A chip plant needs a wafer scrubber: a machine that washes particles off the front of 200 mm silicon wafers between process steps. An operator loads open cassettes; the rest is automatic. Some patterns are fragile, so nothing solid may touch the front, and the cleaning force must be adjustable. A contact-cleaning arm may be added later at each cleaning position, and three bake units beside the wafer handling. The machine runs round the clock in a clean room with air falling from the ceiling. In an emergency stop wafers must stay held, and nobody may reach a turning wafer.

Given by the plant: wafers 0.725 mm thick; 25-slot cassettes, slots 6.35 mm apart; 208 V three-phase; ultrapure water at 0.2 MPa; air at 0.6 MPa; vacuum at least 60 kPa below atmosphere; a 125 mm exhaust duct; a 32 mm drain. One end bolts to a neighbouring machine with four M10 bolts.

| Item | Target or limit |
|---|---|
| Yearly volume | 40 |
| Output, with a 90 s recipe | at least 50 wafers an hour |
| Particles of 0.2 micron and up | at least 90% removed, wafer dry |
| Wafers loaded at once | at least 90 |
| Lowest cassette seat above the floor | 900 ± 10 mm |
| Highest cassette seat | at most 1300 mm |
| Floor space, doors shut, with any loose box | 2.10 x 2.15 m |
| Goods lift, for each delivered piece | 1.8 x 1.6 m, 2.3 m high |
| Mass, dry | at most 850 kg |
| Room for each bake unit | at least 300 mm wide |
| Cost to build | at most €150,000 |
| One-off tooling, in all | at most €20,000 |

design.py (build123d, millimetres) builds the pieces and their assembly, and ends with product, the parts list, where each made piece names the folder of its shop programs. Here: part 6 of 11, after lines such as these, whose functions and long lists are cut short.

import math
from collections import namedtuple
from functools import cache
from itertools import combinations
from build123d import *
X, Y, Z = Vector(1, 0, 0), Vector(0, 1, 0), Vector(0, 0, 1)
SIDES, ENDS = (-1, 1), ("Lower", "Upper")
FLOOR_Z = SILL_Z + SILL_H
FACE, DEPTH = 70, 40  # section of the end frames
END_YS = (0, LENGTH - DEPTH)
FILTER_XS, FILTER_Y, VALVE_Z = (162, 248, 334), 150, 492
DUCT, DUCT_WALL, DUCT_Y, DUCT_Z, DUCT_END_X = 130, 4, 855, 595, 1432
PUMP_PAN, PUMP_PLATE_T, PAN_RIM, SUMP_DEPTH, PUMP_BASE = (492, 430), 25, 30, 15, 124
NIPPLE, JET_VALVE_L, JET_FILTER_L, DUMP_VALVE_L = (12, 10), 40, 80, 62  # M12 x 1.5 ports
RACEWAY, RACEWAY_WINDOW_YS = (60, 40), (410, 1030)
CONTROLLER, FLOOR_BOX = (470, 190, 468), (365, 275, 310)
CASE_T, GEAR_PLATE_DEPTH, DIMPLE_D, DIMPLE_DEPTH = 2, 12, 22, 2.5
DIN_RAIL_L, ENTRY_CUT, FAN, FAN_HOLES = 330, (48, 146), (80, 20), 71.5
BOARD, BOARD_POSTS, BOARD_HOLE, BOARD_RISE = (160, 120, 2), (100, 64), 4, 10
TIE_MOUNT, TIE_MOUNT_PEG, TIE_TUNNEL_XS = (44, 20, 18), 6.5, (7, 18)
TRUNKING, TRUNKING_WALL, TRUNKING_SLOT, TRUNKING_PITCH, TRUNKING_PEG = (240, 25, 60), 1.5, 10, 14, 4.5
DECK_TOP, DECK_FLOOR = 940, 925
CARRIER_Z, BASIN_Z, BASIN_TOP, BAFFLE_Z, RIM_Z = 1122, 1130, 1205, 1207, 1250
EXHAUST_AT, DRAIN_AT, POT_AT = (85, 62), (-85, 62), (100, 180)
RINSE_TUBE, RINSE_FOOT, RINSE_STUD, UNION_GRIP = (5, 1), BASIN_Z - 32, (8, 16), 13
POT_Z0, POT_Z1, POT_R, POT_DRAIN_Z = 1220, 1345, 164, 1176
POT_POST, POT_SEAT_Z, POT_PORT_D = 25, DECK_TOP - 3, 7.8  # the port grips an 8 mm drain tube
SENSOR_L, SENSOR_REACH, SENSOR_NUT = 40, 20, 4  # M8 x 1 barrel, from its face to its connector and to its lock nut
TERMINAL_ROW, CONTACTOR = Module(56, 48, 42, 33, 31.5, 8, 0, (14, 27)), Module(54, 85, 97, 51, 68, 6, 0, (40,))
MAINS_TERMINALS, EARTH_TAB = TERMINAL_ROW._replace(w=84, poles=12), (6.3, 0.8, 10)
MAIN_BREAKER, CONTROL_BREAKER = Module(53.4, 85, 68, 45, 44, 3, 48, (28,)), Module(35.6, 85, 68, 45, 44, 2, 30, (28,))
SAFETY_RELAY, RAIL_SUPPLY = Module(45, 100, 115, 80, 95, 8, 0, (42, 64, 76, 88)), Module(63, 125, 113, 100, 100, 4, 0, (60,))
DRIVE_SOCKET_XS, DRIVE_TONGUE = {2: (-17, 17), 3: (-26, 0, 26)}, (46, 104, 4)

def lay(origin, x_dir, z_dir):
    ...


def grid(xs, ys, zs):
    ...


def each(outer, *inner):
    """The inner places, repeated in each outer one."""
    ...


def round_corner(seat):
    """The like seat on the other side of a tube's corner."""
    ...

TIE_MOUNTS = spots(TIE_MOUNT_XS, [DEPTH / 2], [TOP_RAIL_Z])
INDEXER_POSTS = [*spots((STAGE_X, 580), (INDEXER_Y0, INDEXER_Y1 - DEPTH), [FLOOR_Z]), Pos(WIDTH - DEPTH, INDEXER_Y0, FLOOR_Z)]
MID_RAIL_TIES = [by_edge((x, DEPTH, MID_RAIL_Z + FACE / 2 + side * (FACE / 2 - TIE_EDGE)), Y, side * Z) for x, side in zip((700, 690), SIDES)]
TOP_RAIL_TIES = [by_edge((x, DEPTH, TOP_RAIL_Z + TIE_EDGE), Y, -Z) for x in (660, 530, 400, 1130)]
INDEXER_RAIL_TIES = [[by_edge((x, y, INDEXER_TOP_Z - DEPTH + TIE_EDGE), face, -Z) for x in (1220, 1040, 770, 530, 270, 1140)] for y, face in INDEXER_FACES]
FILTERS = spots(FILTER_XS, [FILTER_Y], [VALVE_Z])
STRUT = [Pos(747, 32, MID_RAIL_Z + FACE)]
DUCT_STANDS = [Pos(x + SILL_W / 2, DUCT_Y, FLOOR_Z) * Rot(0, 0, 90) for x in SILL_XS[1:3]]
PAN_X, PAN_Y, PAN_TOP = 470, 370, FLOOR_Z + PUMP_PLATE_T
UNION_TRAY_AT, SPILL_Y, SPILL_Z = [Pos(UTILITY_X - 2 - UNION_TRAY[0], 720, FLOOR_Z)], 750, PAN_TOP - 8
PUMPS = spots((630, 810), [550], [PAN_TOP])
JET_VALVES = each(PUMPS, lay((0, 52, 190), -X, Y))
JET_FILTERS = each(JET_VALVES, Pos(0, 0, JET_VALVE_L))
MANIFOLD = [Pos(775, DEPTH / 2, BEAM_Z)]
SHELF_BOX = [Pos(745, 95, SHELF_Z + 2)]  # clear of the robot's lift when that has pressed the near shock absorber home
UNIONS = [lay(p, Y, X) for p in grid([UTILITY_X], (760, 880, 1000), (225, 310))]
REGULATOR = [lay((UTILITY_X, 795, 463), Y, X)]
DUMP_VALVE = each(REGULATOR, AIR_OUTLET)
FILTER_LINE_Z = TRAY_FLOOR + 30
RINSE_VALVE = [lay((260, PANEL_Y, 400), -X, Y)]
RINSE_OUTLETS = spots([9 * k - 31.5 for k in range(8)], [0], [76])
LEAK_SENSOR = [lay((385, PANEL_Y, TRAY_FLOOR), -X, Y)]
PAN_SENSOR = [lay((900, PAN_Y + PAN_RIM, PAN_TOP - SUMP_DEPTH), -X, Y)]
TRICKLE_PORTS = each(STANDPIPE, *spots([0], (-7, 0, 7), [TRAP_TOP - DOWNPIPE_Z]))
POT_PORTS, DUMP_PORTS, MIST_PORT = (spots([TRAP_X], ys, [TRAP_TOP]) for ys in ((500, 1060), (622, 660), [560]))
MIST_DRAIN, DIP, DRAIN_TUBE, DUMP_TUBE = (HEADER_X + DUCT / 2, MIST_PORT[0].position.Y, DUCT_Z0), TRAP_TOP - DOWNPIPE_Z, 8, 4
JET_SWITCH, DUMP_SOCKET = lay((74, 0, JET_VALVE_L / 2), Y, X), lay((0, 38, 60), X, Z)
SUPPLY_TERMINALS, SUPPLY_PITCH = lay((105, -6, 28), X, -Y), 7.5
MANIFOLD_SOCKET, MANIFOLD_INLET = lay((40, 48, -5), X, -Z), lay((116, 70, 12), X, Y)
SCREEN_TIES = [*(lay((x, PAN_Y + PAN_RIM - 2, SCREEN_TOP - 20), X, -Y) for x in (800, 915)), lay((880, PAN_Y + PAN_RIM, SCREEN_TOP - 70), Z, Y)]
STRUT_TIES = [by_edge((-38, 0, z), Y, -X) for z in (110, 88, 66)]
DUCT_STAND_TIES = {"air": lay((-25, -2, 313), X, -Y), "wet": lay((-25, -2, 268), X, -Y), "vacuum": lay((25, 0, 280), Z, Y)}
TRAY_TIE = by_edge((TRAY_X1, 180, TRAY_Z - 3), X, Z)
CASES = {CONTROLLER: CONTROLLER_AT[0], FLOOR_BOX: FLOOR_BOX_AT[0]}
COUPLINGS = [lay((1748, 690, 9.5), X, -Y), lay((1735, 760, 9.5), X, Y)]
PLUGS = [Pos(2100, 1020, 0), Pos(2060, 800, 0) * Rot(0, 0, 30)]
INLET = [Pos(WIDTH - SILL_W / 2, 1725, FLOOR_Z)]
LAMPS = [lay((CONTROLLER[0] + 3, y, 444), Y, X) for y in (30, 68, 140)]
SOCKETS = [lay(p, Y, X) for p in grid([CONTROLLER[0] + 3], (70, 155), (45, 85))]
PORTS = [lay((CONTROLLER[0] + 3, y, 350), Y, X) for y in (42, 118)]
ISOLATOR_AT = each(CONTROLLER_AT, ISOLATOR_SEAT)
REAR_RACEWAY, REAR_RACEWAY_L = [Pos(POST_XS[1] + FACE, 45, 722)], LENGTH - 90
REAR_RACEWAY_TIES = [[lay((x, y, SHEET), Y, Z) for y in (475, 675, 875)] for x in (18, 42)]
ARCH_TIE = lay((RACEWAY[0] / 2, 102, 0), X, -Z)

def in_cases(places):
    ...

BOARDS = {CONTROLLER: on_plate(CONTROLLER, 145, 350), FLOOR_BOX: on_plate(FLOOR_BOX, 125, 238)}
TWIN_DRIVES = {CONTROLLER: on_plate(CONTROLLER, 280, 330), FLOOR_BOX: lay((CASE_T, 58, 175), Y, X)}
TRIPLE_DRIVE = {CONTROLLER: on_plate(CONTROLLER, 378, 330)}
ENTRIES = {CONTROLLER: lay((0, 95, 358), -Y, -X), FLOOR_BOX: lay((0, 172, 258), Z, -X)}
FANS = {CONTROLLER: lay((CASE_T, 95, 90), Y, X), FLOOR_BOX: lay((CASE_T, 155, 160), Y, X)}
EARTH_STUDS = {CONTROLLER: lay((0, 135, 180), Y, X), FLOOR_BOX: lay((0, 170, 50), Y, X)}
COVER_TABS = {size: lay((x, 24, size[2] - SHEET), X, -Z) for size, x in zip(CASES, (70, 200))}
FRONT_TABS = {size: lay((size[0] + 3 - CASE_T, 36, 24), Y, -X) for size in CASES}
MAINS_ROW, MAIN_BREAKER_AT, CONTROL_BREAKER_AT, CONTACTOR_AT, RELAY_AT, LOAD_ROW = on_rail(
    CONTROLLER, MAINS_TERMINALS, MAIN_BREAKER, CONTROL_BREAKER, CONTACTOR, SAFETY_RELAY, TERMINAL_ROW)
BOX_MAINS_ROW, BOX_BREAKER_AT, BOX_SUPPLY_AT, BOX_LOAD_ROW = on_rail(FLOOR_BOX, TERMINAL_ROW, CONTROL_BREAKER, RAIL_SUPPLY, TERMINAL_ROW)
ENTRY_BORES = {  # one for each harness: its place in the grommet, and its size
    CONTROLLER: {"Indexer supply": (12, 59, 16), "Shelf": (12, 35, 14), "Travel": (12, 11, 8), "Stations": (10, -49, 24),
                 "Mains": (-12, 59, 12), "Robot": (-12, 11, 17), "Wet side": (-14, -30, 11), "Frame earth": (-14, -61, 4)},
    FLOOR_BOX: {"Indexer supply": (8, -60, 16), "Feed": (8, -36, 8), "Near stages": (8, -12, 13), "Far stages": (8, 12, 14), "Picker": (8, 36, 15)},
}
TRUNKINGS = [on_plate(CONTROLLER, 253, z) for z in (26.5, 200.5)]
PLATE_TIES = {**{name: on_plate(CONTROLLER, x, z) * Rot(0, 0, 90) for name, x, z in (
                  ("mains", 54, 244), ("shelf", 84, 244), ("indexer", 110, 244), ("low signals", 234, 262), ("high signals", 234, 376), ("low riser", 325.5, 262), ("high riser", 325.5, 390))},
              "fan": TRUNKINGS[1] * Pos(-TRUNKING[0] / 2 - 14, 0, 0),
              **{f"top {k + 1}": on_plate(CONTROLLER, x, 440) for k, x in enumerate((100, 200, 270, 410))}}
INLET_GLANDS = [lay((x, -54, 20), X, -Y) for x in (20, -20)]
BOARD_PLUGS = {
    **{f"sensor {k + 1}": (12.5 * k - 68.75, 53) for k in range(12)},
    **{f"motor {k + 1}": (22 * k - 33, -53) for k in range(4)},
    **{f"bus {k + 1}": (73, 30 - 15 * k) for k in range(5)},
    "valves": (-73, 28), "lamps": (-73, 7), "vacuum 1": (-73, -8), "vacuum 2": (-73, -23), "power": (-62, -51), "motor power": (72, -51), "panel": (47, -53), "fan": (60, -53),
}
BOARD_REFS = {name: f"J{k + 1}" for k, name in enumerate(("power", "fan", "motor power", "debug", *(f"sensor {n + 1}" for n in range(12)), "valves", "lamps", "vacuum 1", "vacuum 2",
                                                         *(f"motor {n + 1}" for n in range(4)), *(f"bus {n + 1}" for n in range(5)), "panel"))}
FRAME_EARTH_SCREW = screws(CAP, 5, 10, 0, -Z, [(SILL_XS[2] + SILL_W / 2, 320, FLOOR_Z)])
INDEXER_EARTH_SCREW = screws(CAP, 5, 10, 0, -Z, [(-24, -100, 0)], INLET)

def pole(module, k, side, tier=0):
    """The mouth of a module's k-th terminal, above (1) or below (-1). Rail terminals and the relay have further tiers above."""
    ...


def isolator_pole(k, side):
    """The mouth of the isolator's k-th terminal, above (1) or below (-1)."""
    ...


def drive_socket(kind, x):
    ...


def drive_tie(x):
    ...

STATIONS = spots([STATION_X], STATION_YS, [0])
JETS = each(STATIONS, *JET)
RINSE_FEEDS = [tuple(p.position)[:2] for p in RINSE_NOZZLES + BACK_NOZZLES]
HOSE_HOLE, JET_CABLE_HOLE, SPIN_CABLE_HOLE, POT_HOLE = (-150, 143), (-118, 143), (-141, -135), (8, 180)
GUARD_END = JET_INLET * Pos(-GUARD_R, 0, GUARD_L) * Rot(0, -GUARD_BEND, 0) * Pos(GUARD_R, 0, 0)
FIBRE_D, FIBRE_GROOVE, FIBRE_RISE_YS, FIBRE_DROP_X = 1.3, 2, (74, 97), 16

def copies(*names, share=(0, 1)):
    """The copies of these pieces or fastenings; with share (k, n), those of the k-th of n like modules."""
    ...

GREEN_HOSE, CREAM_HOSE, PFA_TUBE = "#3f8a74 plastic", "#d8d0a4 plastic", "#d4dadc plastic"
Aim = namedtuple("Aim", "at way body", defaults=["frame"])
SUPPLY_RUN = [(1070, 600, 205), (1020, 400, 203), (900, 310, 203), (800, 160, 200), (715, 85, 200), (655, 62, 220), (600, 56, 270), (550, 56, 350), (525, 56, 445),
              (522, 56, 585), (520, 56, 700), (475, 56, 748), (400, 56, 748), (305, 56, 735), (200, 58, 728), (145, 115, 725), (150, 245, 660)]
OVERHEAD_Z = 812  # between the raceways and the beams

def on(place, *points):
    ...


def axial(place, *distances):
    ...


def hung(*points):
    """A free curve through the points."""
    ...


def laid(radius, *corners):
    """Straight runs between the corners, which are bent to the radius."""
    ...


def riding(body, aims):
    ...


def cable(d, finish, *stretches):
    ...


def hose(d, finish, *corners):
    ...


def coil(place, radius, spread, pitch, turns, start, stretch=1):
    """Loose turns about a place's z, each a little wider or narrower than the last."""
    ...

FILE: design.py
def water_lines():
    for k, (valve, trickle, finish) in enumerate(zip(FILTERS, TRICKLE_PORTS, ("#a8b4b4 plastic", GREEN_HOSE, CREAM_HOSE))):
        yield cable(14, finish, hung(*axial(UNIONS[2 * k], -30, -90), *on(Pos(12 * k, 9 * k, -6 * k), *SUPPLY_RUN), *on(valve, (-8 * k, 134, 88))), hung(*on(valve, (0, 48, 18), (0, 44, 18))))
        yield cable(6, PFA_TUBE, hung(*on(valve, (0, -44, 18), (0, -54, 18)), *on(Pos(3 * k, -3 * k, -6 * k), (FILTER_XS[k] + 30, 78, 506), (400, 80, 502), (432, 160, 470))),
                    laid(60, (425 + 8 * k, 280, 375), *on(trickle, (230 + 8 * k, 0, 62), (0, 0, 62), (0, 0, 0))))
    outlets = [[(x, FILTER_Y, VALVE_Z - 235), (x, FILTER_Y, FILTER_LINE_Z)] for x in FILTER_XS]
    yield hose(6, PFA_TUBE, *outlets[0], (FILTER_XS[0], 285, FILTER_LINE_Z), (320, 285, FILTER_LINE_Z), *on(PUMPS[0], (-150, -190, 190), (0, -190, 190), (0, -52, 190)))
    yield hose(6, PFA_TUBE, *outlets[1], *on(RINSE_VALVE[0], (12, FILTER_LINE_Z - RINSE_VALVE[0].position.Z, 52), (12, -30, 52)))
    yield hose(6, PFA_TUBE, *outlets[2], (FILTER_XS[2], 272, FILTER_LINE_Z), (FILTER_XS[2], 272, 325), *on(PUMPS[1], (-130, -125, 190), (0, -125, 190), (0, -52, 190)))
    # The rinse tubes slide in the deck as the cup rises, and draw on the slack below it
    knees = [(-88, -62, OVERHEAD_Z - 8), (-98, -88, OVERHEAD_Z), (10, -60, 720), (10, -130, 660)]
    runs = ((72, 72, 135, 135), 4 * (560,))
    for k, station in enumerate(STATIONS):
        for outlet, run, knee, feed, z in zip((6, 7, 4, 5), runs[k], knees, RINSE_FEEDS, (RINSE_FOOT, RINSE_FOOT, BAFFLE_Z - 8, BAFFLE_Z - 8)):
            start = RINSE_VALVE[0] * RINSE_OUTLETS[outlet - 4 * k]
            yield cable(5, PFA_TUBE, laid(50, *axial(start, 0, run), *on(station, knee, (*feed, max(knee[2], 720)), (*feed, DECK_FLOOR))),
                        riding(f"cup {k + 1}", hung(*on(station, (*feed, CARRIER_Z - 50), (*feed, z)))))
    for k, (station, jet, valve, drain, dump) in enumerate(zip(STATIONS, JETS, JET_VALVES, POT_PORTS, DUMP_PORTS)):
        run = [*axial(JET_FILTERS[k], JET_FILTER_L, (293, 388)[k]), *([] if k else [(340, 935, 390)])]
        yield cable(10, GREEN_HOSE, laid(100, *run, *on(station, (-35, HOSE_HOLE[1], 470), (-35, HOSE_HOLE[1], 700), (*HOSE_HOLE, 885), (*HOSE_HOLE, 960))),
                    hung(*on(station, (-158, 138, 1200), (-166, 142, 1285)), *on(jet, (-40, -18, 1385), (-34, -6, 1460))), riding(f"jet arm {k + 1}", hung(*axial(jet * GUARD_END, 8, 0))))
        yield hose(DRAIN_TUBE, PFA_TUBE, *on(station, (POT_AT[0] - POT_POST / 2, POT_AT[1], POT_DRAIN_Z), (*POT_HOLE, POT_DRAIN_Z), (*POT_HOLE, 660)), *axial(drain, 110, -DIP))
        yield hose(DUMP_TUBE, PFA_TUBE, *on(valve, *grid([0], (-16, -60), [JET_VALVE_L / 2])), (valve.position.X - 110, dump.position.Y, valve.position.Z - 60), *axial(dump, 45, -DIP))
    yield hose(DRAIN_TUBE, PFA_TUBE, *axial(Pos(MIST_DRAIN), DUCT_WALL, -70), *axial(MIST_PORT[0], 130, -DIP))
    yield hose(DRAIN_TUBE, PFA_TUBE, (UNION_TRAY_AT[0].position.X + 10, SPILL_Y, SPILL_Z), (PAN_X + PUMP_PAN[0] - 10, SPILL_Y, SPILL_Z - 2))


def fab_hoses():
    """The fab's hoses, coiled on the floor for shipping."""
    cream, green = lay((1590, 610, 150), (0.9, 0.43, 0), (0.258, -0.54, 0.8)), Pos(1560, 700, 9)
    yield cable(14, CREAM_HOSE, hung(*axial(UNIONS[1], 92, 130), *coil(cream, 132, 12, 8, 5.5, 100), *axial(COUPLINGS[0], 70, 42)))
    yield cable(14, GREEN_HOSE, hung(*axial(COUPLINGS[1], 42, 60), *coil(green, 160, 12, 11, 6, 60), (1520, 880, 150), *axial(UNIONS[2], 130, 92)))


# ---- Harnesses: wires, cables, fibres, and air and vacuum tubes

Core = namedtuple("Core", "size d")
MAINS_WIRE, CONTROL_WIRE = Core("2.5 mm2 600 V", 3.7), Core("1 mm2 600 V", 2.6)
SIGNAL_WIRE, FLEX_WIRE, SENSOR_CORE = Core("AWG24", 1.5), Core("AWG24 PTFE flex", 1), Core("0.14 mm2 flex", 1.1)
Cable = namedtuple("Cable", "kind d bend colours")  # it is bent to no less than so many diameters
DRIVE_SUPPLY, CONTROL_SUPPLY = Cable("4x2.5 600 V cable", 9.6, 3, "brown black grey green-yellow"), Cable("3x1 600 V grey cable", 6.3, 3, "brown black green-yellow")
RAIL_CABLE, MOTOR_RAIL_CABLE, COIL_CABLE = Cable("2x1.5 grey cable", 6.9, 3, "red blue"), Cable("2x1 grey cable", 6.1, 3, "red blue"), Cable("2x0.34 cable", 4.6, 3, "brown blue")
SERVO_CABLE = Cable("6x0.75 screened servo cable with a twisted pair, 600 V", 8, 5, "brown black grey green-yellow white blue")
CHAIN_SERVO_CABLE = Cable("8x0.5 screened drag chain servo cable with twisted pairs, 600 V", 7, 5, "brown black grey green-yellow white blue red violet")
STEPPER_CABLE = Cable("4x0.25 screened drag chain cable", 5.3, 5, "brown white blue black")
SENSOR_CABLE, DUAL_CABLE = Cable("3x0.14 drag chain cable", 3.5, 3, "brown black blue"), Cable("4x0.14 cable", 3.9, 3, "brown black white blue")
BUS_CABLE, PANEL_CABLE = Cable("2x2x0.14 screened twisted cable", 4, 5, "brown green yellow white"), Cable("2x2x0.22 screened twisted cable", 5.2, 5, "brown green yellow white")
HOST_CABLE = BUS_CABLE._replace(colours="green yellow white")
ARM_CABLE = Cable("2x2x0.25 screened twisted drag chain cable", 5.3, 5, "brown green yellow white")
SWITCH_CABLE, LOCK_CABLE = Cable("4x0.22 cable", 4.7, 3, "brown white blue black"), Cable("8x0.25 cable", 6.3, 3, "white brown green yellow grey pink blue red")
VALVE_CABLE = Cable("14x0.25 grey cable", 7.9, 3, "red pink orange white brown green yellow grey blue black violet white-green white-blue white-red")
FIBRE = Cable("plastic fibre, bend-proof to R4", FIBRE_D, 13, "")
THIN_TUBE, TUBE_6, TUBE_8 = Cable("PU hose 4x2.5", 4, 3, ""), Cable("PU hose 6x4", 6, 3, ""), Cable("PU hose 8x5", 8, 3, "")
WIRE_COLOURS = {"L1": "brown", "L2": "black", "L3": "grey", "PE": "green-yellow", "GND": "blue", "VIN": "red", "24V": "red", "MOTOR_IN": "orange", "VSWITCHED": "orange",
                "A1": "green", "B1": "yellow", "A": "brown", "C": "violet", "D": "black", "": "white"}  # by the end of the net's name
STANDS_OUT = {"JST": 2.4, "M8": 30, "M12": 40, "M17": 52, "pluggable": 10, "Mini-Fit": 11, "Micro-Fit": 8, "D-sub": 34, "ferrule": 5, "ring": 11, "spade": 12, "": 0}
ANGLED = (24.5, 5.5)  # where the cable leaves an angled M8 plug
PLUG_RISES = {"power": 16.6, "motor": 9.8, "bus": 9.8, "fan": 9.8, "": 8}  # JST VH, XH and PH over their board
FORK_RISE, LOOM_RISE, BEND_MARGIN = 55, 100, 1.15
SENSOR_PINS, DUAL_PINS = (1, 4, 3), (1, 4, 2, 3)  # IEC 60947-5-2: supply, outputs, 0 V
MARKED = "a numbered sleeve, and a breakout that reaches only its own socket"


def arcs(aims):
    return [Edge.make_line(a.at, b.at) if (a.way - b.way).length < 0.02 else Edge.make_tangent_arc(a.at, a.way, b.at) for a, b in zip(aims, aims[1:])]


def cut_length(edges):
    length = sum(edge.length for edge in edges)
    return round(length + 0.05, 1) if length < 130 else math.ceil(length + 0.1)


class Harness:
    """Ends and holds by name, the runs between them, and what lies in the runs."""

    def __init__(self, name, after):
        self.name, self.after = name, after
        self.ends, self.holds, self.aims, self.seats, self.pins = {}, {}, {}, {}, {}
        self.runs, self.wires, self.cables, self.strands = [], [], [], []

    def end(self, name, unit, by, mouth, order=None, **more):
        """A plug or terminal on a unit, which comes out along the mouth's z."""
        out = mouth.z_axis.direction
        self.ends[name] = {"on": unit, "by": by, "at": mouth.position, "out": out, "row": mouth.x_axis.direction, **more}
        self.aims[name] = Aim(mouth.position + out * next(high for kind, high in STANDS_OUT.items() if by.startswith(kind)), out)
        if "exit" in more:
            self.aims[name] = Aim(mouth.position + ANGLED[0] * out + ANGLED[1] * more["exit"], more["exit"])
        self.pins[name] = order
        return name

    def joint(self, name, by, place, **more):
        """A splice, a jacket's end or a tube's Y-piece, along the place's z."""
        self.ends[name] = {"by": by, "at": place.position, "along": place.z_axis.direction, **more}
        self.aims[name], self.pins[name] = Aim(place.position, place.z_axis.direction), None
        return name

    def plug(self, size, socket, order=None):
        n, seat = list(CASES).index(size) + 1, over_board(size, next(rise for word, rise in PLUG_RISES.items() if word in socket), socket)
        name = f"A{n} {socket}"
        self.ends[name] = {"board": f"Control board-{n}", "ref": BOARD_REFS[socket], "keyed": MARKED}
        self.aims[name], self.pins[name] = Aim(seat.position, seat.z_axis.direction), order
        return name

    def clamp(self, gear, side, *poles, tier=0):
        """Ferrules in terminals of a unit on a rail, which are counted from 1."""
        mouths = [gear.seat * (pole(gear.module, k - 1, side, tier) if gear.module else isolator_pole(k - 1, side)) for k in poles]
        middle = Pos((mouths[-1].position - mouths[0].position) / 2) * mouths[0]
        name = f"{gear.tag} {'-'.join(map(str, poles))} {'abcde'[tier + (side > 0)]}"
        return self.end(name, gear.copy, "ferrule", middle, poles, pins={str(k): mouth.position for k, mouth in zip(poles, mouths)})

    def hold(self, kind, at, along, **how):
        name = f"{kind} {sum(other.startswith(kind) for other in self.holds) + 1}"
        self.holds[name], self.aims[name] = how, Aim(Vector(at), Vector(along).normalized())
        return name

    def tie(self, piece, seat, **more):
        """A cable tie that draws the bundle down on a seat."""
        name = self.hold("tie", seat.position, seat.x_axis.direction, tie=piece, **more)
        self.seats[name] = seat
        return name

    def stick(self, piece, seat, **more):
        """A self-adhesive holder, on a face that is not to be drilled."""
        name = self.hold("holder", seat.position, seat.x_axis.direction, by="tape", on=piece, **more)
        self.seats[name] = seat
        return name

    def fork(self, at, along):
        return self.hold("fork", at, along)

    def grommet(self, piece, place):
        return self.hold("grommet", place.position, place.z_axis.direction, by=piece)

    def entry(self, size):
        return self.grommet(copies("Either grommet")[list(CASES).index(size)], bore_of(size, self.name))

    def run(self, *via, **how):
        """Ends and holds in turn, with the corners between them. A number is the straight length at the end or hold beside it."""
        self.runs.append((via, how))

    def using(self, end, *pins):
        """An end, of which the next wires or cable take these pins."""
        self.pins[end] = pins
        return end

    def pairs(self, a, b, nets):
        return zip(nets.split(), *(map(str, self.pins[end] or range(1, 19)) for end in (a, b)))

    def wire(self, kind, a, b, nets, amps):
        for net, first, second in self.pairs(a, b, nets):
            colour = next(colour for name, colour in WIRE_COLOURS.items() if net.endswith(name))
            self.wires.append([net, f"{a}.{first}", f"{b}.{second}", f"{kind.size} {colour}", 0 if net == "PE" else amps])
            self.strands.append((a, b, kind.d, 2))

    def cable(self, kind, a, b, nets="", amps=0.02):
        loads = [*amps, *14 * [0.05]] if isinstance(amps, list) else 14 * [amps]
        cores = [[*pair, colour, 0 if pair[0] == "PE" else load] for pair, colour, load in zip(self.pairs(a, b, nets), kind.colours.split(), loads)]
        self.cables.append({"kind": kind.kind, "d": kind.d, "from": a, "to": b, **({"cores": cores} if cores else {})})
        self.strands.append((a, b, kind.d, kind.bend))

    def link(self, kind, nets, amps, *via, **how):
        """Wires or a cable in a run of their own."""
        (self.wire if isinstance(kind, Core) else self.cable)(kind, via[0], via[-1], nets, amps)
        self.run(*via, **how)

    def spans(self, via):
        stops = [k for k, item in enumerate(via) if isinstance(item, str)]
        return [(via[i], via[j], via[i + 1:j]) for i, j in zip(stops, stops[1:])]

    def bundles(self):
        """The diameter and bend radius of each span's bundle."""
        strands = {frozenset(span[:2]): [] for via, _ in self.runs for span in self.spans(via)}
        for start, end, d, bend in self.strands:
            ways = {start: []}
            while end not in ways:
                span = next(span for span in strands if len(span & ways.keys()) == 1)
                (near,), (far,) = span & ways.keys(), span - ways.keys()
                ways[far] = [*ways[near], span]
            for span in ways[end]:
                strands[span].append((d, bend))
        across = {span: math.hypot(*(d for d, _ in held)) * (1.2 if len(held) > 1 else 1) for span, held in strands.items()}
        return {span: (d, BEND_MARGIN * max(2 * d, *(size * bend for size, bend in strands[span])) + d / 2) for span, d in across.items()}

    def lead(self, name, toward, radius, length):
        """The straight piece in which a run leaves an end or hold."""
        at, way, _ = self.aims[name]
        gap = toward - at
        if "out" not in self.ends.get(name, {}) and "board" not in self.ends.get(name, {}) and gap.dot(way) < 0:
            way = -way
        return [at] if gap.get_angle(way) < 3 else [at, at + way * (length or min(radius + 1, gap.length / (2 + 2 * max(gap.normalized().dot(way), 0))))]

    def listed(self):
        bundles, runs = self.bundles(), []
        for name, seat in self.seats.items():
            self.aims[name] = self.aims[name]._replace(at=axial(seat, max(d for span, (d, _) in bundles.items() if name in span) / 2 + 0.1)[0])
        for via, how in self.runs:
            path = [via[0]]
            for a, b, between in self.spans(via):
                radius = how.get("radius", bundles[frozenset((a, b))][1]) if between or how.get("dressed") else 200
                corners = [self.aims[a].at, *(Vector(c) for c in between if not isinstance(c, int | float)), self.aims[b].at]
                first, last = (c if isinstance(c, int | float) else 0 for c in (between[:1] + between[-1:] or (0, 0)))
                corners = [*self.lead(a, corners[1], radius, first), *corners[1:-1], *self.lead(b, corners[-2], radius, last)[::-1]]
                edges = arcs(laid(radius, *corners))
                points = corners[1:-1] if how.get("dressed") else [] if how.get("chain") else [edge @ t for edge in edges for t in (0.5, 1) if edge.length > 4][:-1]
                path += [0 if how.get("dressed") else cut_length(edges), *([round(v, 1) for v in p] for p in points), b]
            runs.append({"via": path, **{word: value for word, value in how.items() if word != "radius"}})
        holds = {name: {**how, "at": self.aims[name].at, "along": self.aims[name].way} for name, how in self.holds.items()}
        return {"name": self.name, "after": self.after, "ends": self.ends, "holds": holds, "runs": runs, "wires": self.wires, "cables": self.cables}


# ---- Wiring in the two cases

# Plug-in bridges join X1:5-8 and 6-9; X2:1-5, 3-7 and 2-4-6-8; X4:1-3 and 2-4. The rails join the earth terminals X1:4, 7, 10 to 12 and X3:1 to 4.
Gear = namedtuple("Gear", "tag copy seat module")
X1, X2 = Gear("X1", "Mains terminal row-1", MAINS_ROW, MAINS_TERMINALS), Gear("X2", "Terminal row-1", LOAD_ROW, TERMINAL_ROW)
Q1, F1 = Gear("Q1", "Isolator-1", ISOLATOR_AT[0], None), Gear("F1", "Main breaker-1", MAIN_BREAKER_AT, MAIN_BREAKER)
F2, F3 = Gear("F2", "Control breaker-1", CONTROL_BREAKER_AT, CONTROL_BREAKER), Gear("F3", "Control breaker-2", BOX_BREAKER_AT, CONTROL_BREAKER)
K1, K2 = Gear("K1", "Contactor-1", CONTACTOR_AT, CONTACTOR), Gear("K2", "Safety relay-1", RELAY_AT, SAFETY_RELAY)
X3, X4 = Gear("X3", "Terminal row-2", BOX_MAINS_ROW, TERMINAL_ROW), Gear("X4", "Terminal row-3", BOX_LOAD_ROW, TERMINAL_ROW)
G2 = Gear("G2", "Rail supply-1", BOX_SUPPLY_AT, RAIL_SUPPLY)
U1, U3 = (Gear(tag, f"Twin drive-{k + 1}", seat, None) for k, (tag, seat) in enumerate(zip(("U1", "U3"), in_cases(TWIN_DRIVES))))
U2 = Gear("U2", "Triple drive-1", *in_cases(TRIPLE_DRIVE), None)
ABOVE, BELOW = 1, -1
LEFT, RIGHT = DRIVE_SOCKET_XS[2]
MAINS, SWITCHED, FUSED, RAILS, MOTOR_RAILS = "L1 L2 L3 PE", "3L1 3L2 3L3 PE", "4L1 4L2 PE", "VIN GND", "MOTOR_IN GND"
DRIVE_BUS, ARM_BUS, HOST_BUS = "STOP A0 B0 GND", "VSWITCHED A1 B1 GND", "A1 B1 GND"
IN_DUCTS = [{"dressed": True, "in": f"Wiring duct-{n}"} for n in (1, 2)]
IN_CASE, IN_BOX = CASES[CONTROLLER], CASES[FLOOR_BOX]


def over_board(size, rise, *sockets):
    x, y = (sum(values) / len(sockets) for values in zip(*(BOARD_PLUGS[name] for name in sockets)))
    return CASES[size] * BOARDS[size] * Pos(x, y, BOARD_RISE + BOARD[2] + rise)


def bore_of(size, harness):
    return CASES[size] * ENTRIES[size] * Pos(*ENTRY_BORES[size][harness][:2], 0)


def plate_tie(loom, name):
    return loom.tie("Controller plate-1", IN_CASE * PLATE_TIES[name])


def to_board(loom, start, size, *sockets, order=None, stiff=False):
    """A branch to a board's plug, or to a breakout over neighbouring plugs."""
    plugs, corner, fork = [loom.plug(size, name, order) for name in sockets], *(over_board(size, rise + 18 * stiff, *sockets) for rise in (LOOM_RISE, FORK_RISE))
    end = loom.fork(fork.position, fork.z_axis.direction) if plugs[1:] else plugs[0]
    loom.run(start, corner.position, end, **({"cover": "ties"} if plugs[1:] else {}))
    for plug in plugs if plugs[1:] else ():
        loom.run(end, plug)
    return plugs


def drive_plug(loom, drive, kind, x):
    by = {"mains": "pluggable 5.08 4", "bus": "pluggable 3.81 4", "motor": "Mini-Fit 2x4", "input": "pluggable 3.81 3"}[kind]
    name = f"{drive.tag} {kind} {'left' if x < 0 else 'right' if x else 'middle'}"
    return loom.end(name, drive.copy, by, drive.seat * drive_socket(kind, x), keyed="coding pins", **({"amps": 16} if kind == "mains" else {}))


def to_drive(loom, start, drive, x):
    """A motor's cable, which is tied to its drive's tongue below the plug."""
    plug, seat = drive_plug(loom, drive, "motor", x), drive.seat * drive_tie(x)
    turn = on(seat, (-52, 0, 4.5))[0]
    corners = on(IN_BOX, (60, 150, 200), (60, 150, 14)) if drive is U3 else [(1100, turn.Y - 8, turn.Z)]
    loom.run(start, *corners, turn, loom.tie(drive.copy, seat), plug)
    return plug


def to_input(loom, start, drive, x):
    turn = axial(drive.seat * drive_socket("input", x), 30)[0]
    plug = drive_plug(loom, drive, "input", x)
    loom.run(start, *(on(IN_BOX, (40, 130, 200), (40, 130, turn.Z)) if drive is U3 else [(1090, 165, turn.Z)]), turn, plug)
    return plug

def in_duct(k, point, depth):
    """The way into the k-th duct from a point: through the nearest slot, or in by the open end."""
    duct, (length, width, high) = IN_CASE * TRUNKINGS[k], TRUNKING
    x, y, z = Plane(duct).to_local_coords(Vector(point))
    slot = TRUNKING_PITCH * round(x / TRUNKING_PITCH)
    if abs(x) > length / 2:
        return on(duct, (x, 0, depth))
    return on(duct, (slot, math.copysign(width / 2 + 10, y), min(max(z, 11), high - 9)), (slot, 0, depth))


def ducted(loom, kind, nets, amps, a, b, k, depth, before=(), beyond=(), **how):
    """Wires from one terminal to another, at this depth in the k-th duct."""
    start, end = (before or [loom.aims[a].at])[-1], (beyond or [loom.aims[b].at])[0]
    loom.link(kind, nets, amps, a, *before, *in_duct(k, start, depth), *in_duct(k, end, depth)[::-1], *beyond, b, dressed=True, **how)


def earth_tab(loom, size, panel):
    k, seat = list(CASES).index(size), CASES[size] * (COVER_TABS if panel == "Cover" else FRONT_TABS)[size]
    return loom.end(f"{panel.lower()} earth", copies(f"{panel} tab")[k], "spade 6.3", seat * Pos(0, 0, EARTH_TAB[2]))


def earth_stud(loom, size, way):
    seat = CASES[size] * EARTH_STUDS[size] * lay((0, 0, CASE_T), Z, way)
    return loom.end("case earth", f"Earth stud-{list(CASES).index(size) + 1}", "ring M4", seat)


def fan_lead(loom, size):
    return loom.end("fan", f"Fan-{list(CASES).index(size) + 1}", "lead", CASES[size] * FANS[size] * lay((25, FAN[0] / 2, FAN[1] / 2), X, Y))


def mains_loom():
    loom = Harness("Controller mains", "@controller front")
    clamp = loom.clamp
    mouth = loom.fork(in_duct(0, (1112, 0, 0), 12)[-1], X)
    sockets = [loom.end(f"socket {n}", f"Power socket-{n}", "ferrule", IN_CASE * SOCKETS[n - 1] * lay((0, 0, -14), X, -Z), pitch=5) for n in (3, 4, 2, 1)]
    for kind, nets, amps, poles, end, depth, corners in ((MAINS_WIRE, "L1 L2 L3", 9, (1, 2, 3), clamp(Q1, BELOW, 1, 2, 3), 7, [(1378, 204, 190.5)]),
                                                         (CONTROL_WIRE, FUSED, 2, (8, 9, 10), sockets[0], 14, [(1385, 217, 190.5), (1398, 217, 209)]),
                                                         (MAINS_WIRE, "PE", 0, (7,), earth_tab(loom, CONTROLLER, "Front"), 19, [(1365, 219, 190.5), (1365, 98, 188)])):
        start = clamp(X1, BELOW, *poles)
        loom.run(start, *in_duct(0, loom.aims[start].at, 12), mouth, dressed=True)
        loom.run(mouth, in_duct(0, (1170, 0, 0), depth + 3)[-1], *in_duct(0, (1345, 0, 0), depth + 3), *corners, end, **IN_DUCTS[0])
        loom.wire(kind, start, end, nets, amps)
    ducted(loom, MAINS_WIRE, "1L1 1L2 1L3", 9, clamp(Q1, ABOVE, 1, 2, 3), clamp(F1, ABOVE, 1, 2, 3), 1, 22, [(1378, 204, 405), (1329, 217, 405)])
    line = clamp(K1, BELOW, 1, 2, 3)
    ducted(loom, MAINS_WIRE, "2L1 2L2 2L3", 9, clamp(F1, BELOW, 1, 2, 3), line, 0, 30)
    ducted(loom, MAINS_WIRE, "2L1 2L2", 4, line, clamp(F2, BELOW, 1, 2), 0, 40)  # the contactor's box terminals take two wires
    ducted(loom, CONTROL_WIRE, "4L1 4L2", 4, clamp(F2, ABOVE, 1, 2), clamp(X1, ABOVE, 5, 6, tier=1), 1, 40)
    # The drives' supply rises between them, and is looped from one to the other
    load, earth, fork = clamp(K1, ABOVE, 1, 2, 3), clamp(X1, ABOVE, 12), loom.fork(in_duct(1, (1231, 0, 0), 32)[-1], X)
    inlet = drive_plug(loom, U2, "mains", RIGHT)
    for end in (load, earth):
        loom.run(end, *in_duct(1, loom.aims[end].at, 32), fork, dressed=True)
    riser = plate_tie(loom, "low riser")
    loom.run(fork, *in_duct(1, loom.aims[riser].at - 20 * Y, 32)[::-1], riser, dressed=True)
    loom.run(riser, plate_tie(loom, "high riser"), (1289.5, 233, 582), (1289.5, 160, 582), (1315, 145, 612), (1359, 128, 612), inlet, dressed=True, cover="ties")
    loom.wire(MAINS_WIRE, load, inlet, "3L1 3L2 3L3", 6)
    loom.wire(MAINS_WIRE, earth, loom.using(inlet, 4), "PE", 0)
    loom.link(MAINS_WIRE, SWITCHED, 5, drive_plug(loom, U2, "mains", LEFT), 20, drive_plug(loom, U1, "mains", RIGHT), dressed=True)
    for a, b in zip(sockets, sockets[1:]):
        loom.link(CONTROL_WIRE, FUSED, 2, a, 22, b, dressed=True)
    ducted(loom, CONTROL_WIRE, "PE", 0, clamp(X1, BELOW, 12), clamp(X2, BELOW, 8), 0, 23)  # the one bond of the 0 V rail
    loom.link(MAINS_WIRE, "PE", 0, clamp(X1, BELOW, 4), (1032.5, 222, 225), (996, 222, 225), (996, 215, 300), (974, 197, 305), earth_stud(loom, CONTROLLER, -Y), radius=14)
    loom.link(MAINS_WIRE, "PE", 0, clamp(X1, ABOVE, 11, tier=1), (1081.5, 209, 335), (990, 95, 380), (985, 90, 560), (1034, 86, 565), earth_tab(loom, CONTROLLER, "Cover"), radius=20)
    yield loom


def control_loom():
    loom = Harness("Controller 24 V", "@controller front")
    clamp, size = loom.clamp, CONTROLLER
    ducted(loom, CONTROL_WIRE, "VIN", 6, clamp(X2, BELOW, 5), clamp(K1, BELOW, 4), 0, 27)
    ducted(loom, CONTROL_WIRE, "GND", 0.2, clamp(X2, BELOW, 4), clamp(K1, BELOW, 5), 0, 32)
    ducted(loom, CONTROL_WIRE, RAILS, 0.7, clamp(X2, BELOW, 1, 2), clamp(K2, BELOW, 7, 8), 0, 38)
    ducted(loom, CONTROL_WIRE, "MIRROR1", 0.02, clamp(K1, BELOW, 6), clamp(K2, BELOW, 4), 0, 43)
    ducted(loom, CONTROL_WIRE, "MIRROR2", 0.02, clamp(K1, ABOVE, 6), clamp(K2, ABOVE, 4), 1, 41)
    ducted(loom, CONTROL_WIRE, "K1_ON", 0.2, clamp(K2, ABOVE, 2), clamp(K1, ABOVE, 5), 1, 45)
    ducted(loom, CONTROL_WIRE, "MOTOR_IN", 6, clamp(K1, ABOVE, 4), clamp(X2, ABOVE, 3), 1, 15)
    for nets, amps, poles, socket, x, depth in ((RAILS, 1.2, (1, 2), "power", 1105, 50), (MOTOR_RAILS, 2.6, (3, 4), "motor power", 1175, 55)):
        turn = over_board(size, 36, socket).position
        ducted(loom, CONTROL_WIRE, nets, amps, clamp(X2, ABOVE, *poles, tier=1), loom.plug(size, socket, (1, 3) if nets == RAILS else None), 1, depth, beyond=[(x, turn.Y, 435), turn])
    turn = over_board(size, 24, "fan").position
    loom.link(SIGNAL_WIRE, "+24V GND", 0.1, fan_lead(loom, size), (976, 182, 305), (1002, 236, 335), *in_duct(1, (1002, 0, 0), 2), plate_tie(loom, "fan"),
              *in_duct(1, (1094, 0, 0), 4), *in_duct(1, (1161, 222, 435), 12)[::-1], (1161, 222, 435), turn, loom.plug(size, "fan"), dressed=True, cover="twisted")
    # Stop line, lamps and data ports share the ties beside and above the board
    low, high, *top = (plate_tie(loom, name) for name in ("low signals", "high signals", "top 1", "top 2", "top 3", "top 4"))
    contact, stop, lit, data = clamp(K2, ABOVE, 7, 8), loom.plug(size, "sensor 12"), loom.plug(size, "lamps"), loom.plug(size, "bus 5", (2, 3, 4))
    loom.run(contact, *in_duct(1, loom.aims[contact].at, 9), *in_duct(1, loom.aims[low].at, 9)[::-1], low, dressed=True)
    loom.run(low, high, (1198, 234, 555), (1198, 204, 567), over_board(size, 22, "sensor 12").position, stop, dressed=True)
    loom.wire(SIGNAL_WIRE, contact, stop, "+24V STOP", 0.1)
    lamps = [loom.end(f"lamp {n}", f"Pilot lamp-{n}", "solder", IN_CASE * LAMPS[n - 1] * lay((0, 0, -14), Y, -Z), pitch=5) for n in (1, 2, 3)]
    ports = [loom.end(f"port {n}", f"Data port-{n}", "solder", IN_CASE * PORTS[n - 1] * lay((0, 0, -10), Y, -Z), pitch=2.8) for n in (1, 2)]
    loom.run(lit, over_board(size, 24, "lamps").position, (1020, 202, 521), (1020, 235, 604), *top, dressed=True, cover="ties")
    loom.run(data, over_board(size, 24, "bus 5").position, (1198, 202, 484), (1198, 234, 515), high, (1198, 235, 604), top[2], dressed=True, cover="twisted")
    fork = loom.fork((1395, 218, 606), Y)
    loom.run(top[3], (1395, 235, 604), fork, dressed=True)
    for k, lamp in enumerate(lamps):
        loom.run(fork, loom.aims[lamp].at - 28 * X, lamp, dressed=True, cover="twisted")
        loom.wire(SIGNAL_WIRE, loom.using(lit, k + 2), loom.using(lamp, 2), f"LOAD{11 + k}", 0.02)
    for a, b in zip([lit, *lamps[::-1]], lamps[::-1]):
        loom.wire(SIGNAL_WIRE, loom.using(a, 1), loom.using(b, 1), "+24V", 0.06)
    loom.run(top[3], (1405, 235, 604), (1405, 180, 514), ports[1], 16, ports[0], dressed=True, cover="twisted")
    for a, b in ((data, ports[1]), ports[::-1]):
        loom.wire(SIGNAL_WIRE, a, b, HOST_BUS, 0.02)
    loom.link(BUS_CABLE, DRIVE_BUS, 0.05, loom.plug(size, "bus 1"), over_board(size, 40, "bus 1").position, (1176, 182, 604), (1227, 178, 604), drive_plug(loom, U1, "bus", LEFT))
    loom.link(BUS_CABLE, DRIVE_BUS, 0.05, drive_plug(loom, U1, "bus", RIGHT), 30, drive_plug(loom, U2, "bus", LEFT))
    yield loom


def floor_box_loom():
    loom = Harness("Floor box", "Terminal row-3")
    clamp, size = loom.clamp, FLOOR_BOX
    loom.link(CONTROL_WIRE, "4L1 4L2", 1.4, clamp(X3, BELOW, 6, 5), *on(IN_BOX, (112.5, 245, 22), (151.5, 231, 22)), clamp(F3, BELOW, 1, 2), dressed=True)
    loom.link(CONTROL_WIRE, "5L1 5L2", 1.4, clamp(F3, ABOVE, 1, 2), *on(IN_BOX, (151.5, 231, 165), (155, 199, 186), (185, 199, 186)), clamp(G2, ABOVE, 1, 2), dressed=True)
    loom.link(CONTROL_WIRE, "PE", 0, clamp(X3, ABOVE, 3, tier=1), *on(IN_BOX, (95, 232, 140), (140, 190, 194), (208.5, 199, 194)), clamp(G2, ABOVE, 3), dressed=True)
    loom.link(CONTROL_WIRE, RAILS, 0.8, clamp(G2, BELOW, 3, 4), *on(IN_BOX, (216.5, 199, 8), (239.5, 245, 8)), clamp(X4, BELOW, 1, 2), dressed=True)
    loom.link(CONTROL_WIRE, RAILS, 0.8, clamp(X4, ABOVE, 3, 4, tier=1), *on(IN_BOX, (253, 232, 168), (90, 213, 172)), over_board(size, 36, "power").position, loom.plug(size, "power", (1, 3)), dressed=True)
    loom.link(MAINS_WIRE, "PE", 0, clamp(X3, BELOW, 1), *on(IN_BOX, (81, 245, 50), (12, 225, 50)), earth_stud(loom, size, X), radius=14)
    loom.link(MAINS_WIRE, "PE", 0, clamp(X3, BELOW, 2), *on(IN_BOX, (88, 245, 5), (280, 150, 5), (270, 40, 5), (315, 36, 24)), earth_tab(loom, size, "Front"), radius=20)
    loom.link(MAINS_WIRE, "PE", 0, clamp(X3, ABOVE, 1, tier=1), *on(IN_BOX, (81, 232, 150), (165, 110, 130), (200, 24, 160)), earth_tab(loom, size, "Cover"), radius=20)
    turn = over_board(size, 26, "fan").position
    loom.link(SIGNAL_WIRE, "+24V GND", 0.1, fan_lead(loom, size), *on(IN_BOX, (12, 180, 212), (40, 223, 212), (185, 223, 212)), turn, loom.plug(size, "fan"), dressed=True, cover="twisted")
    loom.link(BUS_CABLE, DRIVE_BUS, 0.05, loom.plug(size, "bus 1"), *on(IN_BOX, (198, 120, 268), (62, 75, 284)), drive_plug(loom, U3, "bus", RIGHT))
    yield loom


# ---- Harnesses in the frame

STATION_RUN = [[(890, 150, 470), (815, 110, 360)], [(604, 98, 350), (584, 72, 465), (595, 76, 590), (570, 122, 678)]]
SHELF_RUN = [[(890, 150, 525), (780, 120, 465)], [(640, 85, 375), (624, 78, 495), (630, 66, 630), (675, 50, 710)]]
INDEXER_RUN = [[(927, 145, 581), (927, 112, 648), (927, 145, 712)], [(1085, 150, 712), (1170, 155, 688), (1170, 290, 682), (1024, 290, 682)]]
FREE = {"cover": "ties", "radius": 70}


def saddle(mount, side):
    """The seat over one of a tie mount's two tunnels."""
    return mount * lay((side * sum(TIE_TUNNEL_XS) / 2, 0, -TIE_MOUNT[2]), X, -Z)


def sensor_plug(loom, name, copy, place, **more):
    return loom.end(name, copy, "M8 4", place * lay((0, 0, SENSOR_REACH - SENSOR_L), Y, -Z), SENSOR_PINS, keyed=MARKED, **more)


def motor_plug(loom, name, copy, mouth):
    return loom.end(f"{name} motor", copy, "M17 8", mouth, keyed=MARKED)


def servo_cable(loom, kind, axis, drive, motor, amps, brake=False):
    nets = " ".join(core if core == "PE" else f"{axis}_{core}" for core in ("U", "V", "W", "PE", "ENC+", "ENC-", *(("BRAKE+", "BRAKE-") if brake else ())))
    loom.cable(kind, drive, motor, nets, [amps, amps, amps, 0, 0.1, 0.1, 0.3, 0.3])


def coils(motor):
    return " ".join(f"COIL{motor - 1}{end}" for end in "ABCD")


def sensed(sensor):
    return f"+24V SENSOR{sensor - 1} GND"


def along_rear_raceway(loom, lane):
    """In at the near window, along the floor and out at the far one, arched clear of their edges."""
    seats = each(REAR_RACEWAY, *REAR_RACEWAY_TIES[lane])
    (x, _, z), (near, far) = seats[0].position - 3 * SIDES[lane] * X, RACEWAY_WINDOW_YS
    return [(x, near - 45, z - 42), (x, near + 28, z + 19), *(loom.tie("Rear raceway-1", seat) for seat in seats), (x, far - 28, z + 19), (x, far + 55, z - 50)]


def mains_harnesses():
    loom, size = Harness("Mains", "@floor box"), CONTROLLER
    entry, terminals = loom.entry(size), loom.clamp(X1, ABOVE, 1, 2, 3, 4)
    inlet = loom.end("inlet", "Umbilical socket-1", "lead", INLET[0] * INLET_GLANDS[0])
    loom.run(entry, (1010, 169, 581), (1010, 205, 490), plate_tie(loom, "mains"), terminals)
    post = [loom.tie("Indexer post-5", INDEXER_POSTS[4] * lay((0, DEPTH / 2, z), Z, -X)) for z in (390, 70)]
    rail, sill = loom.tie("Top rail-2", Pos(0, END_YS[1], 0) * round_corner(TOP_RAIL_TIES[-1])), loom.stick("Cross sill-4", lay((1312, 1430, FLOOR_Z), Y, Z))
    loom.run(entry, (912, 169, 581), (912, 285, 581), (1000, 290, 610), *along_rear_raceway(loom, 0), (1012, 1156, 675), (1085, 1156, 758), rail,
             (1170, 1156, 758), (1215, 1178, 675), (1303, 1192, 655), *post, (1303, 1190, 170), sill, (1320, 1560, 170), inlet, cover="ties")
    loom.cable(DRIVE_SUPPLY, inlet, terminals, MAINS, 9)
    loom.cable(HOST_CABLE, loom.using(inlet, 5, 6, 7), *to_board(loom, entry, size, "bus 4", order=(2, 3, 4)), HOST_BUS)
    yield loom

    loom, screw = Harness("Frame earth", "@floor box"), FRAME_EARTH_SCREW.places[0]
    lug = loom.end("frame", copies("Frame earth screw")[0], "ring M5", screw * lay((0, 0, 0), Z, -Y))
    loom.link(MAINS_WIRE, "PE", 0, loom.clamp(X1, ABOVE, 11), (1081.5, 222, 345), (985, 171, 400), (985, 171, 461), loom.entry(size), (944, 171, 461), (944, 270, 440), (947, 270, 166), lug)
    lug = loom.end("indexer frame", copies("Indexer earth screw")[0], "ring M5", INDEXER_EARTH_SCREW.places[0] * lay((0, 0, 0), Z, Y))
    loom.link(MAINS_WIRE, "PE", 0, loom.end("inlet", "Umbilical socket-1", "lead", INLET[0] * INLET_GLANDS[1]), (1280, 1585, 190), (1276, 1585, 165), lug, radius=12)
    yield loom

    # The umbilical lies on the floor for shipping; one plug goes to the fab's supply, the other to its host line
    loom = Harness("Umbilical", "@floor box")
    inlet, fork = loom.end("inlet", "Umbilical socket-1", "lead", INLET[0] * lay((35, 0, 40), Y, X)), loom.fork((1730, 1225, 95), (-0.3, -1, 0))
    mains, host = (loom.end(name, f"Umbilical plug-{k + 1}", "lead", PLUGS[k] * lay((-50, 0, 36), Y, -X)) for k, name in enumerate(("supply plug", "host plug")))
    cuff, sleeved = loom.fork((1590, 1735, 36), X), {"cover": "grey conduit 48", "radius": 170}
    loom.run(inlet, (1405, 1725, 202), (1480, 1735, 36), cuff)
    loom.run(cuff, (1900, 1735, 36), (1778, 1385, 95), fork, **sleeved)
    loom.run(fork, (1706, 1145, 95), (1680, 990, 40), mains, **sleeved)
    loom.run(fork, (1685, 1075, 95), (1770, 850, 38), (1815, 658, 36), host, **sleeved)
    loom.cable(DRIVE_SUPPLY, mains, inlet, MAINS, 9)
    loom.cable(HOST_CABLE, host, loom.using(inlet, 5, 6, 7), HOST_BUS)
    yield loom


def indexer_supply():
    """Drive supply, control supply, switched 24 V and the bus with its stop line, from the controller to the floor box."""
    loom = Harness("Indexer supply", "@floor box")
    near, far, tie = loom.entry(CONTROLLER), loom.entry(FLOOR_BOX), plate_tie(loom, "indexer")
    arch, rail = loom.tie("Rear raceway-1", REAR_RACEWAY[0] * ARCH_TIE), loom.tie("Indexer rail-1", round_corner(INDEXER_RAIL_TIES[0][-1]))
    post = loom.tie("Indexer post-5", INDEXER_POSTS[4] * lay((DEPTH / 2, DEPTH, 400), Z, Y))
    loom.run(near, *INDEXER_RUN[0], arch, *INDEXER_RUN[1], *along_rear_raceway(loom, 1), (1024, 1188, 650), (1090, 1188, 726), rail,
             (1190, 1188, 726), (1250, 1222, 690), (1330, 1219, 665), post, (1330, 1219, 470), (1300, 1440, 350), *axial(bore_of(FLOOR_BOX, loom.name), 75), far, cover="ties")
    drives = drive_plug(loom, U1, "mains", LEFT), drive_plug(loom, U3, "mains", LEFT)
    loom.run(near, (1000, 145, 581), (1070, 135, 616), (1227, 128, 616), drives[0])
    loom.run(far, *on(IN_BOX, (25, 112, 266), (80, 112, 297), (112, 41, 297)), drives[1])
    loom.cable(DRIVE_SUPPLY._replace(kind="4x2.5 600 V grey cable"), *drives, SWITCHED, 1.5)
    rows = loom.clamp(X1, ABOVE, 8, 9, 10), loom.clamp(X3, ABOVE, 6, 5, 4, tier=1)
    loom.run(near, (1005, 145, 581), (1060, 195, 460), tie, rows[0])
    loom.run(far, *on(IN_BOX, (40, 112, 266), (60, 150, 170), (109, 232, 165)), rows[1])
    loom.cable(CONTROL_SUPPLY, *rows, FUSED, 1.4)
    rails = loom.clamp(X2, ABOVE, 7, 8, tier=1)
    loom.run(tie, *in_duct(1, loom.aims[tie].at, 8), in_duct(1, loom.aims[rails].at, 29)[-1] + 7 * Z, rails, **IN_DUCTS[1])
    loom.cable(MOTOR_RAIL_CABLE, rails, *to_board(loom, far, FLOOR_BOX, "motor power"), MOTOR_RAILS, 2.8)
    loom.cable(BUS_CABLE, *to_board(loom, near, CONTROLLER, "bus 2"), *to_board(loom, far, FLOOR_BOX, "bus 2"), DRIVE_BUS, 0.05)
    yield loom


def shelf_harness():
    """Two phases and earth to the 24 V supply, its rails back, and the valve manifold's cable."""
    loom = Harness("Shelf", "@floor box")
    entry, tie = loom.entry(CONTROLLER), plate_tie(loom, "shelf")
    row, rails = loom.clamp(X1, ABOVE, 5, 6, 7), loom.clamp(X2, ABOVE, 5, 6, tier=1)
    loom.run(entry, (1000, 145, 557), (1030, 190, 465), tie, row)
    loom.run(tie, *in_duct(1, loom.aims[tie].at, 7), in_duct(1, loom.aims[rails].at, 29)[-1] + 7 * Z, rails, **IN_DUCTS[1])
    low = loom.tie("Lane mid rail-1", MID_RAIL_TIES[1])
    high = loom.tie("Tie mount-3", saddle(TIE_MOUNTS[2], 1))
    loom.run(entry, *SHELF_RUN[0], low, *SHELF_RUN[1], high, **FREE)
    supply = loom.end("supply", "Power supply-1", "ferrule", SHELF_BOX[0] * SUPPLY_TERMINALS, pitch=SUPPLY_PITCH)
    manifold = loom.end("manifold", "Valve manifold-1", "D-sub 15", MANIFOLD[0] * MANIFOLD_SOCKET)
    loom.run(high, (850, 20, 738), (850, 20, 670), supply)
    loom.run(high, (815, 68, 745), manifold)
    loom.cable(CONTROL_SUPPLY, row, supply, FUSED, 1.4)
    loom.cable(RAIL_CABLE, loom.using(supply, 4, 5), rails, RAILS, 7.5)
    loom.cable(VALVE_CABLE, *to_board(loom, entry, CONTROLLER, "valves"), manifold, " ".join([*3 * ["VSWITCHED"], *(f"LOAD{k}" for k in range(11))]), 3 * [0.15])
    yield loom


def wet_harness():
    """Leak sensors, pressure switches and the air dump valve. The tray sensor's spare lead is tied in a hank on the shelf's strut."""
    loom = Harness("Wet side", "@floor box")
    entry, fork = loom.entry(CONTROLLER), loom.fork((858, 330, 462), Y)
    leak, air, *jets = to_board(loom, entry, CONTROLLER, *(f"sensor {k}" for k in (1, 2, 3, 4)))
    left, right = (loom.tie("Splash screen-1", seat) for seat in SCREEN_TIES[:2])
    stand = loom.tie("Duct stand-2", DUCT_STANDS[1] * DUCT_STAND_TIES["wet"])
    loom.run(entry, (915, 171, 492), (858, 260, 465), fork, (858, 394, 460), right, (1000, 394, 460), (953, 780, 430), stand, cover="ties")
    loom.run(fork, (858, 394, 460), left, cover="ties")
    for k, (plug, valve) in enumerate(zip(jets, JET_VALVES)):
        switch, turn = loom.end(f"jet switch {k + 1}", f"Jet valve-{k + 1}", "M8 4", valve * JET_SWITCH, SENSOR_PINS, keyed=MARKED), axial(valve * JET_SWITCH, 48)[0]
        loom.run(left, (755, 392, 460), (turn.X, 410, 440), turn, switch)
        loom.cable(SENSOR_CABLE, plug, switch, sensed(3 + k))
    switch = loom.end("air switch", "Air regulator-1", "lead", REGULATOR[0] * lay((0, -12, 0), X, -Z))
    valve = loom.end("dump valve", "Dump valve-1", "M8 4", DUMP_VALVE[0] * DUMP_SOCKET, (4, 3))
    for end in (switch, valve):
        loom.run(stand, (953, 870, 430), (1100, 830, 440), loom.aims[end].at - 70 * X, end)
    loom.cable(SENSOR_CABLE, air, switch, sensed(2))
    loom.cable(COIL_CABLE, *to_board(loom, entry, CONTROLLER, "bus 3", order=(1, 4)), valve, "VSWITCHED GND", 0.13)
    # Both leak sensors pull the same input down
    splice = loom.joint("leak splice", "splice", lay((890, 160, 492), Y, -X))
    tray, pan = (loom.end(f"{name.lower()} sensor", copies(f"{name} sensor")[0], "lead", seat[0] * lay((0, 24, 15), X, Y)) for name, seat in (("Tray", LEAK_SENSOR), ("Pan", PAN_SENSOR)))
    hank = [loom.tie("Shelf strut-1", STRUT[0] * seat) for seat in STRUT_TIES]
    turns = [[(709, y, 407), (655, y + 2, 407), (655, y + 4, 517), (707, y + 4, 517)] for y in (36, 42)]
    loom.run(entry, splice, (860, 160, 495), (730, 52, 530), (709, 35, 520), hank[0])
    loom.run(hank[0], *turns[0], hank[1], *turns[1], hank[2], radius=25)
    loom.run(hank[2], (709, 36, 400), (690, 135, 390), (460, 130, 250), loom.tie("Leak tray-1", TRAY_TIE), (458, 215, 265), (385, 235, 270), tray)
    loom.run(splice, (850, 160, 492), (845, 380, 500), (860, 415, 490), loom.tie("Splash screen-1", SCREEN_TIES[2]), pan)
    for end in (tray, pan):
        loom.cable(SENSOR_CABLE, splice, end, sensed(1))
    loom.cable(SENSOR_CABLE, leak, splice, sensed(1), 0.04)
    yield loom
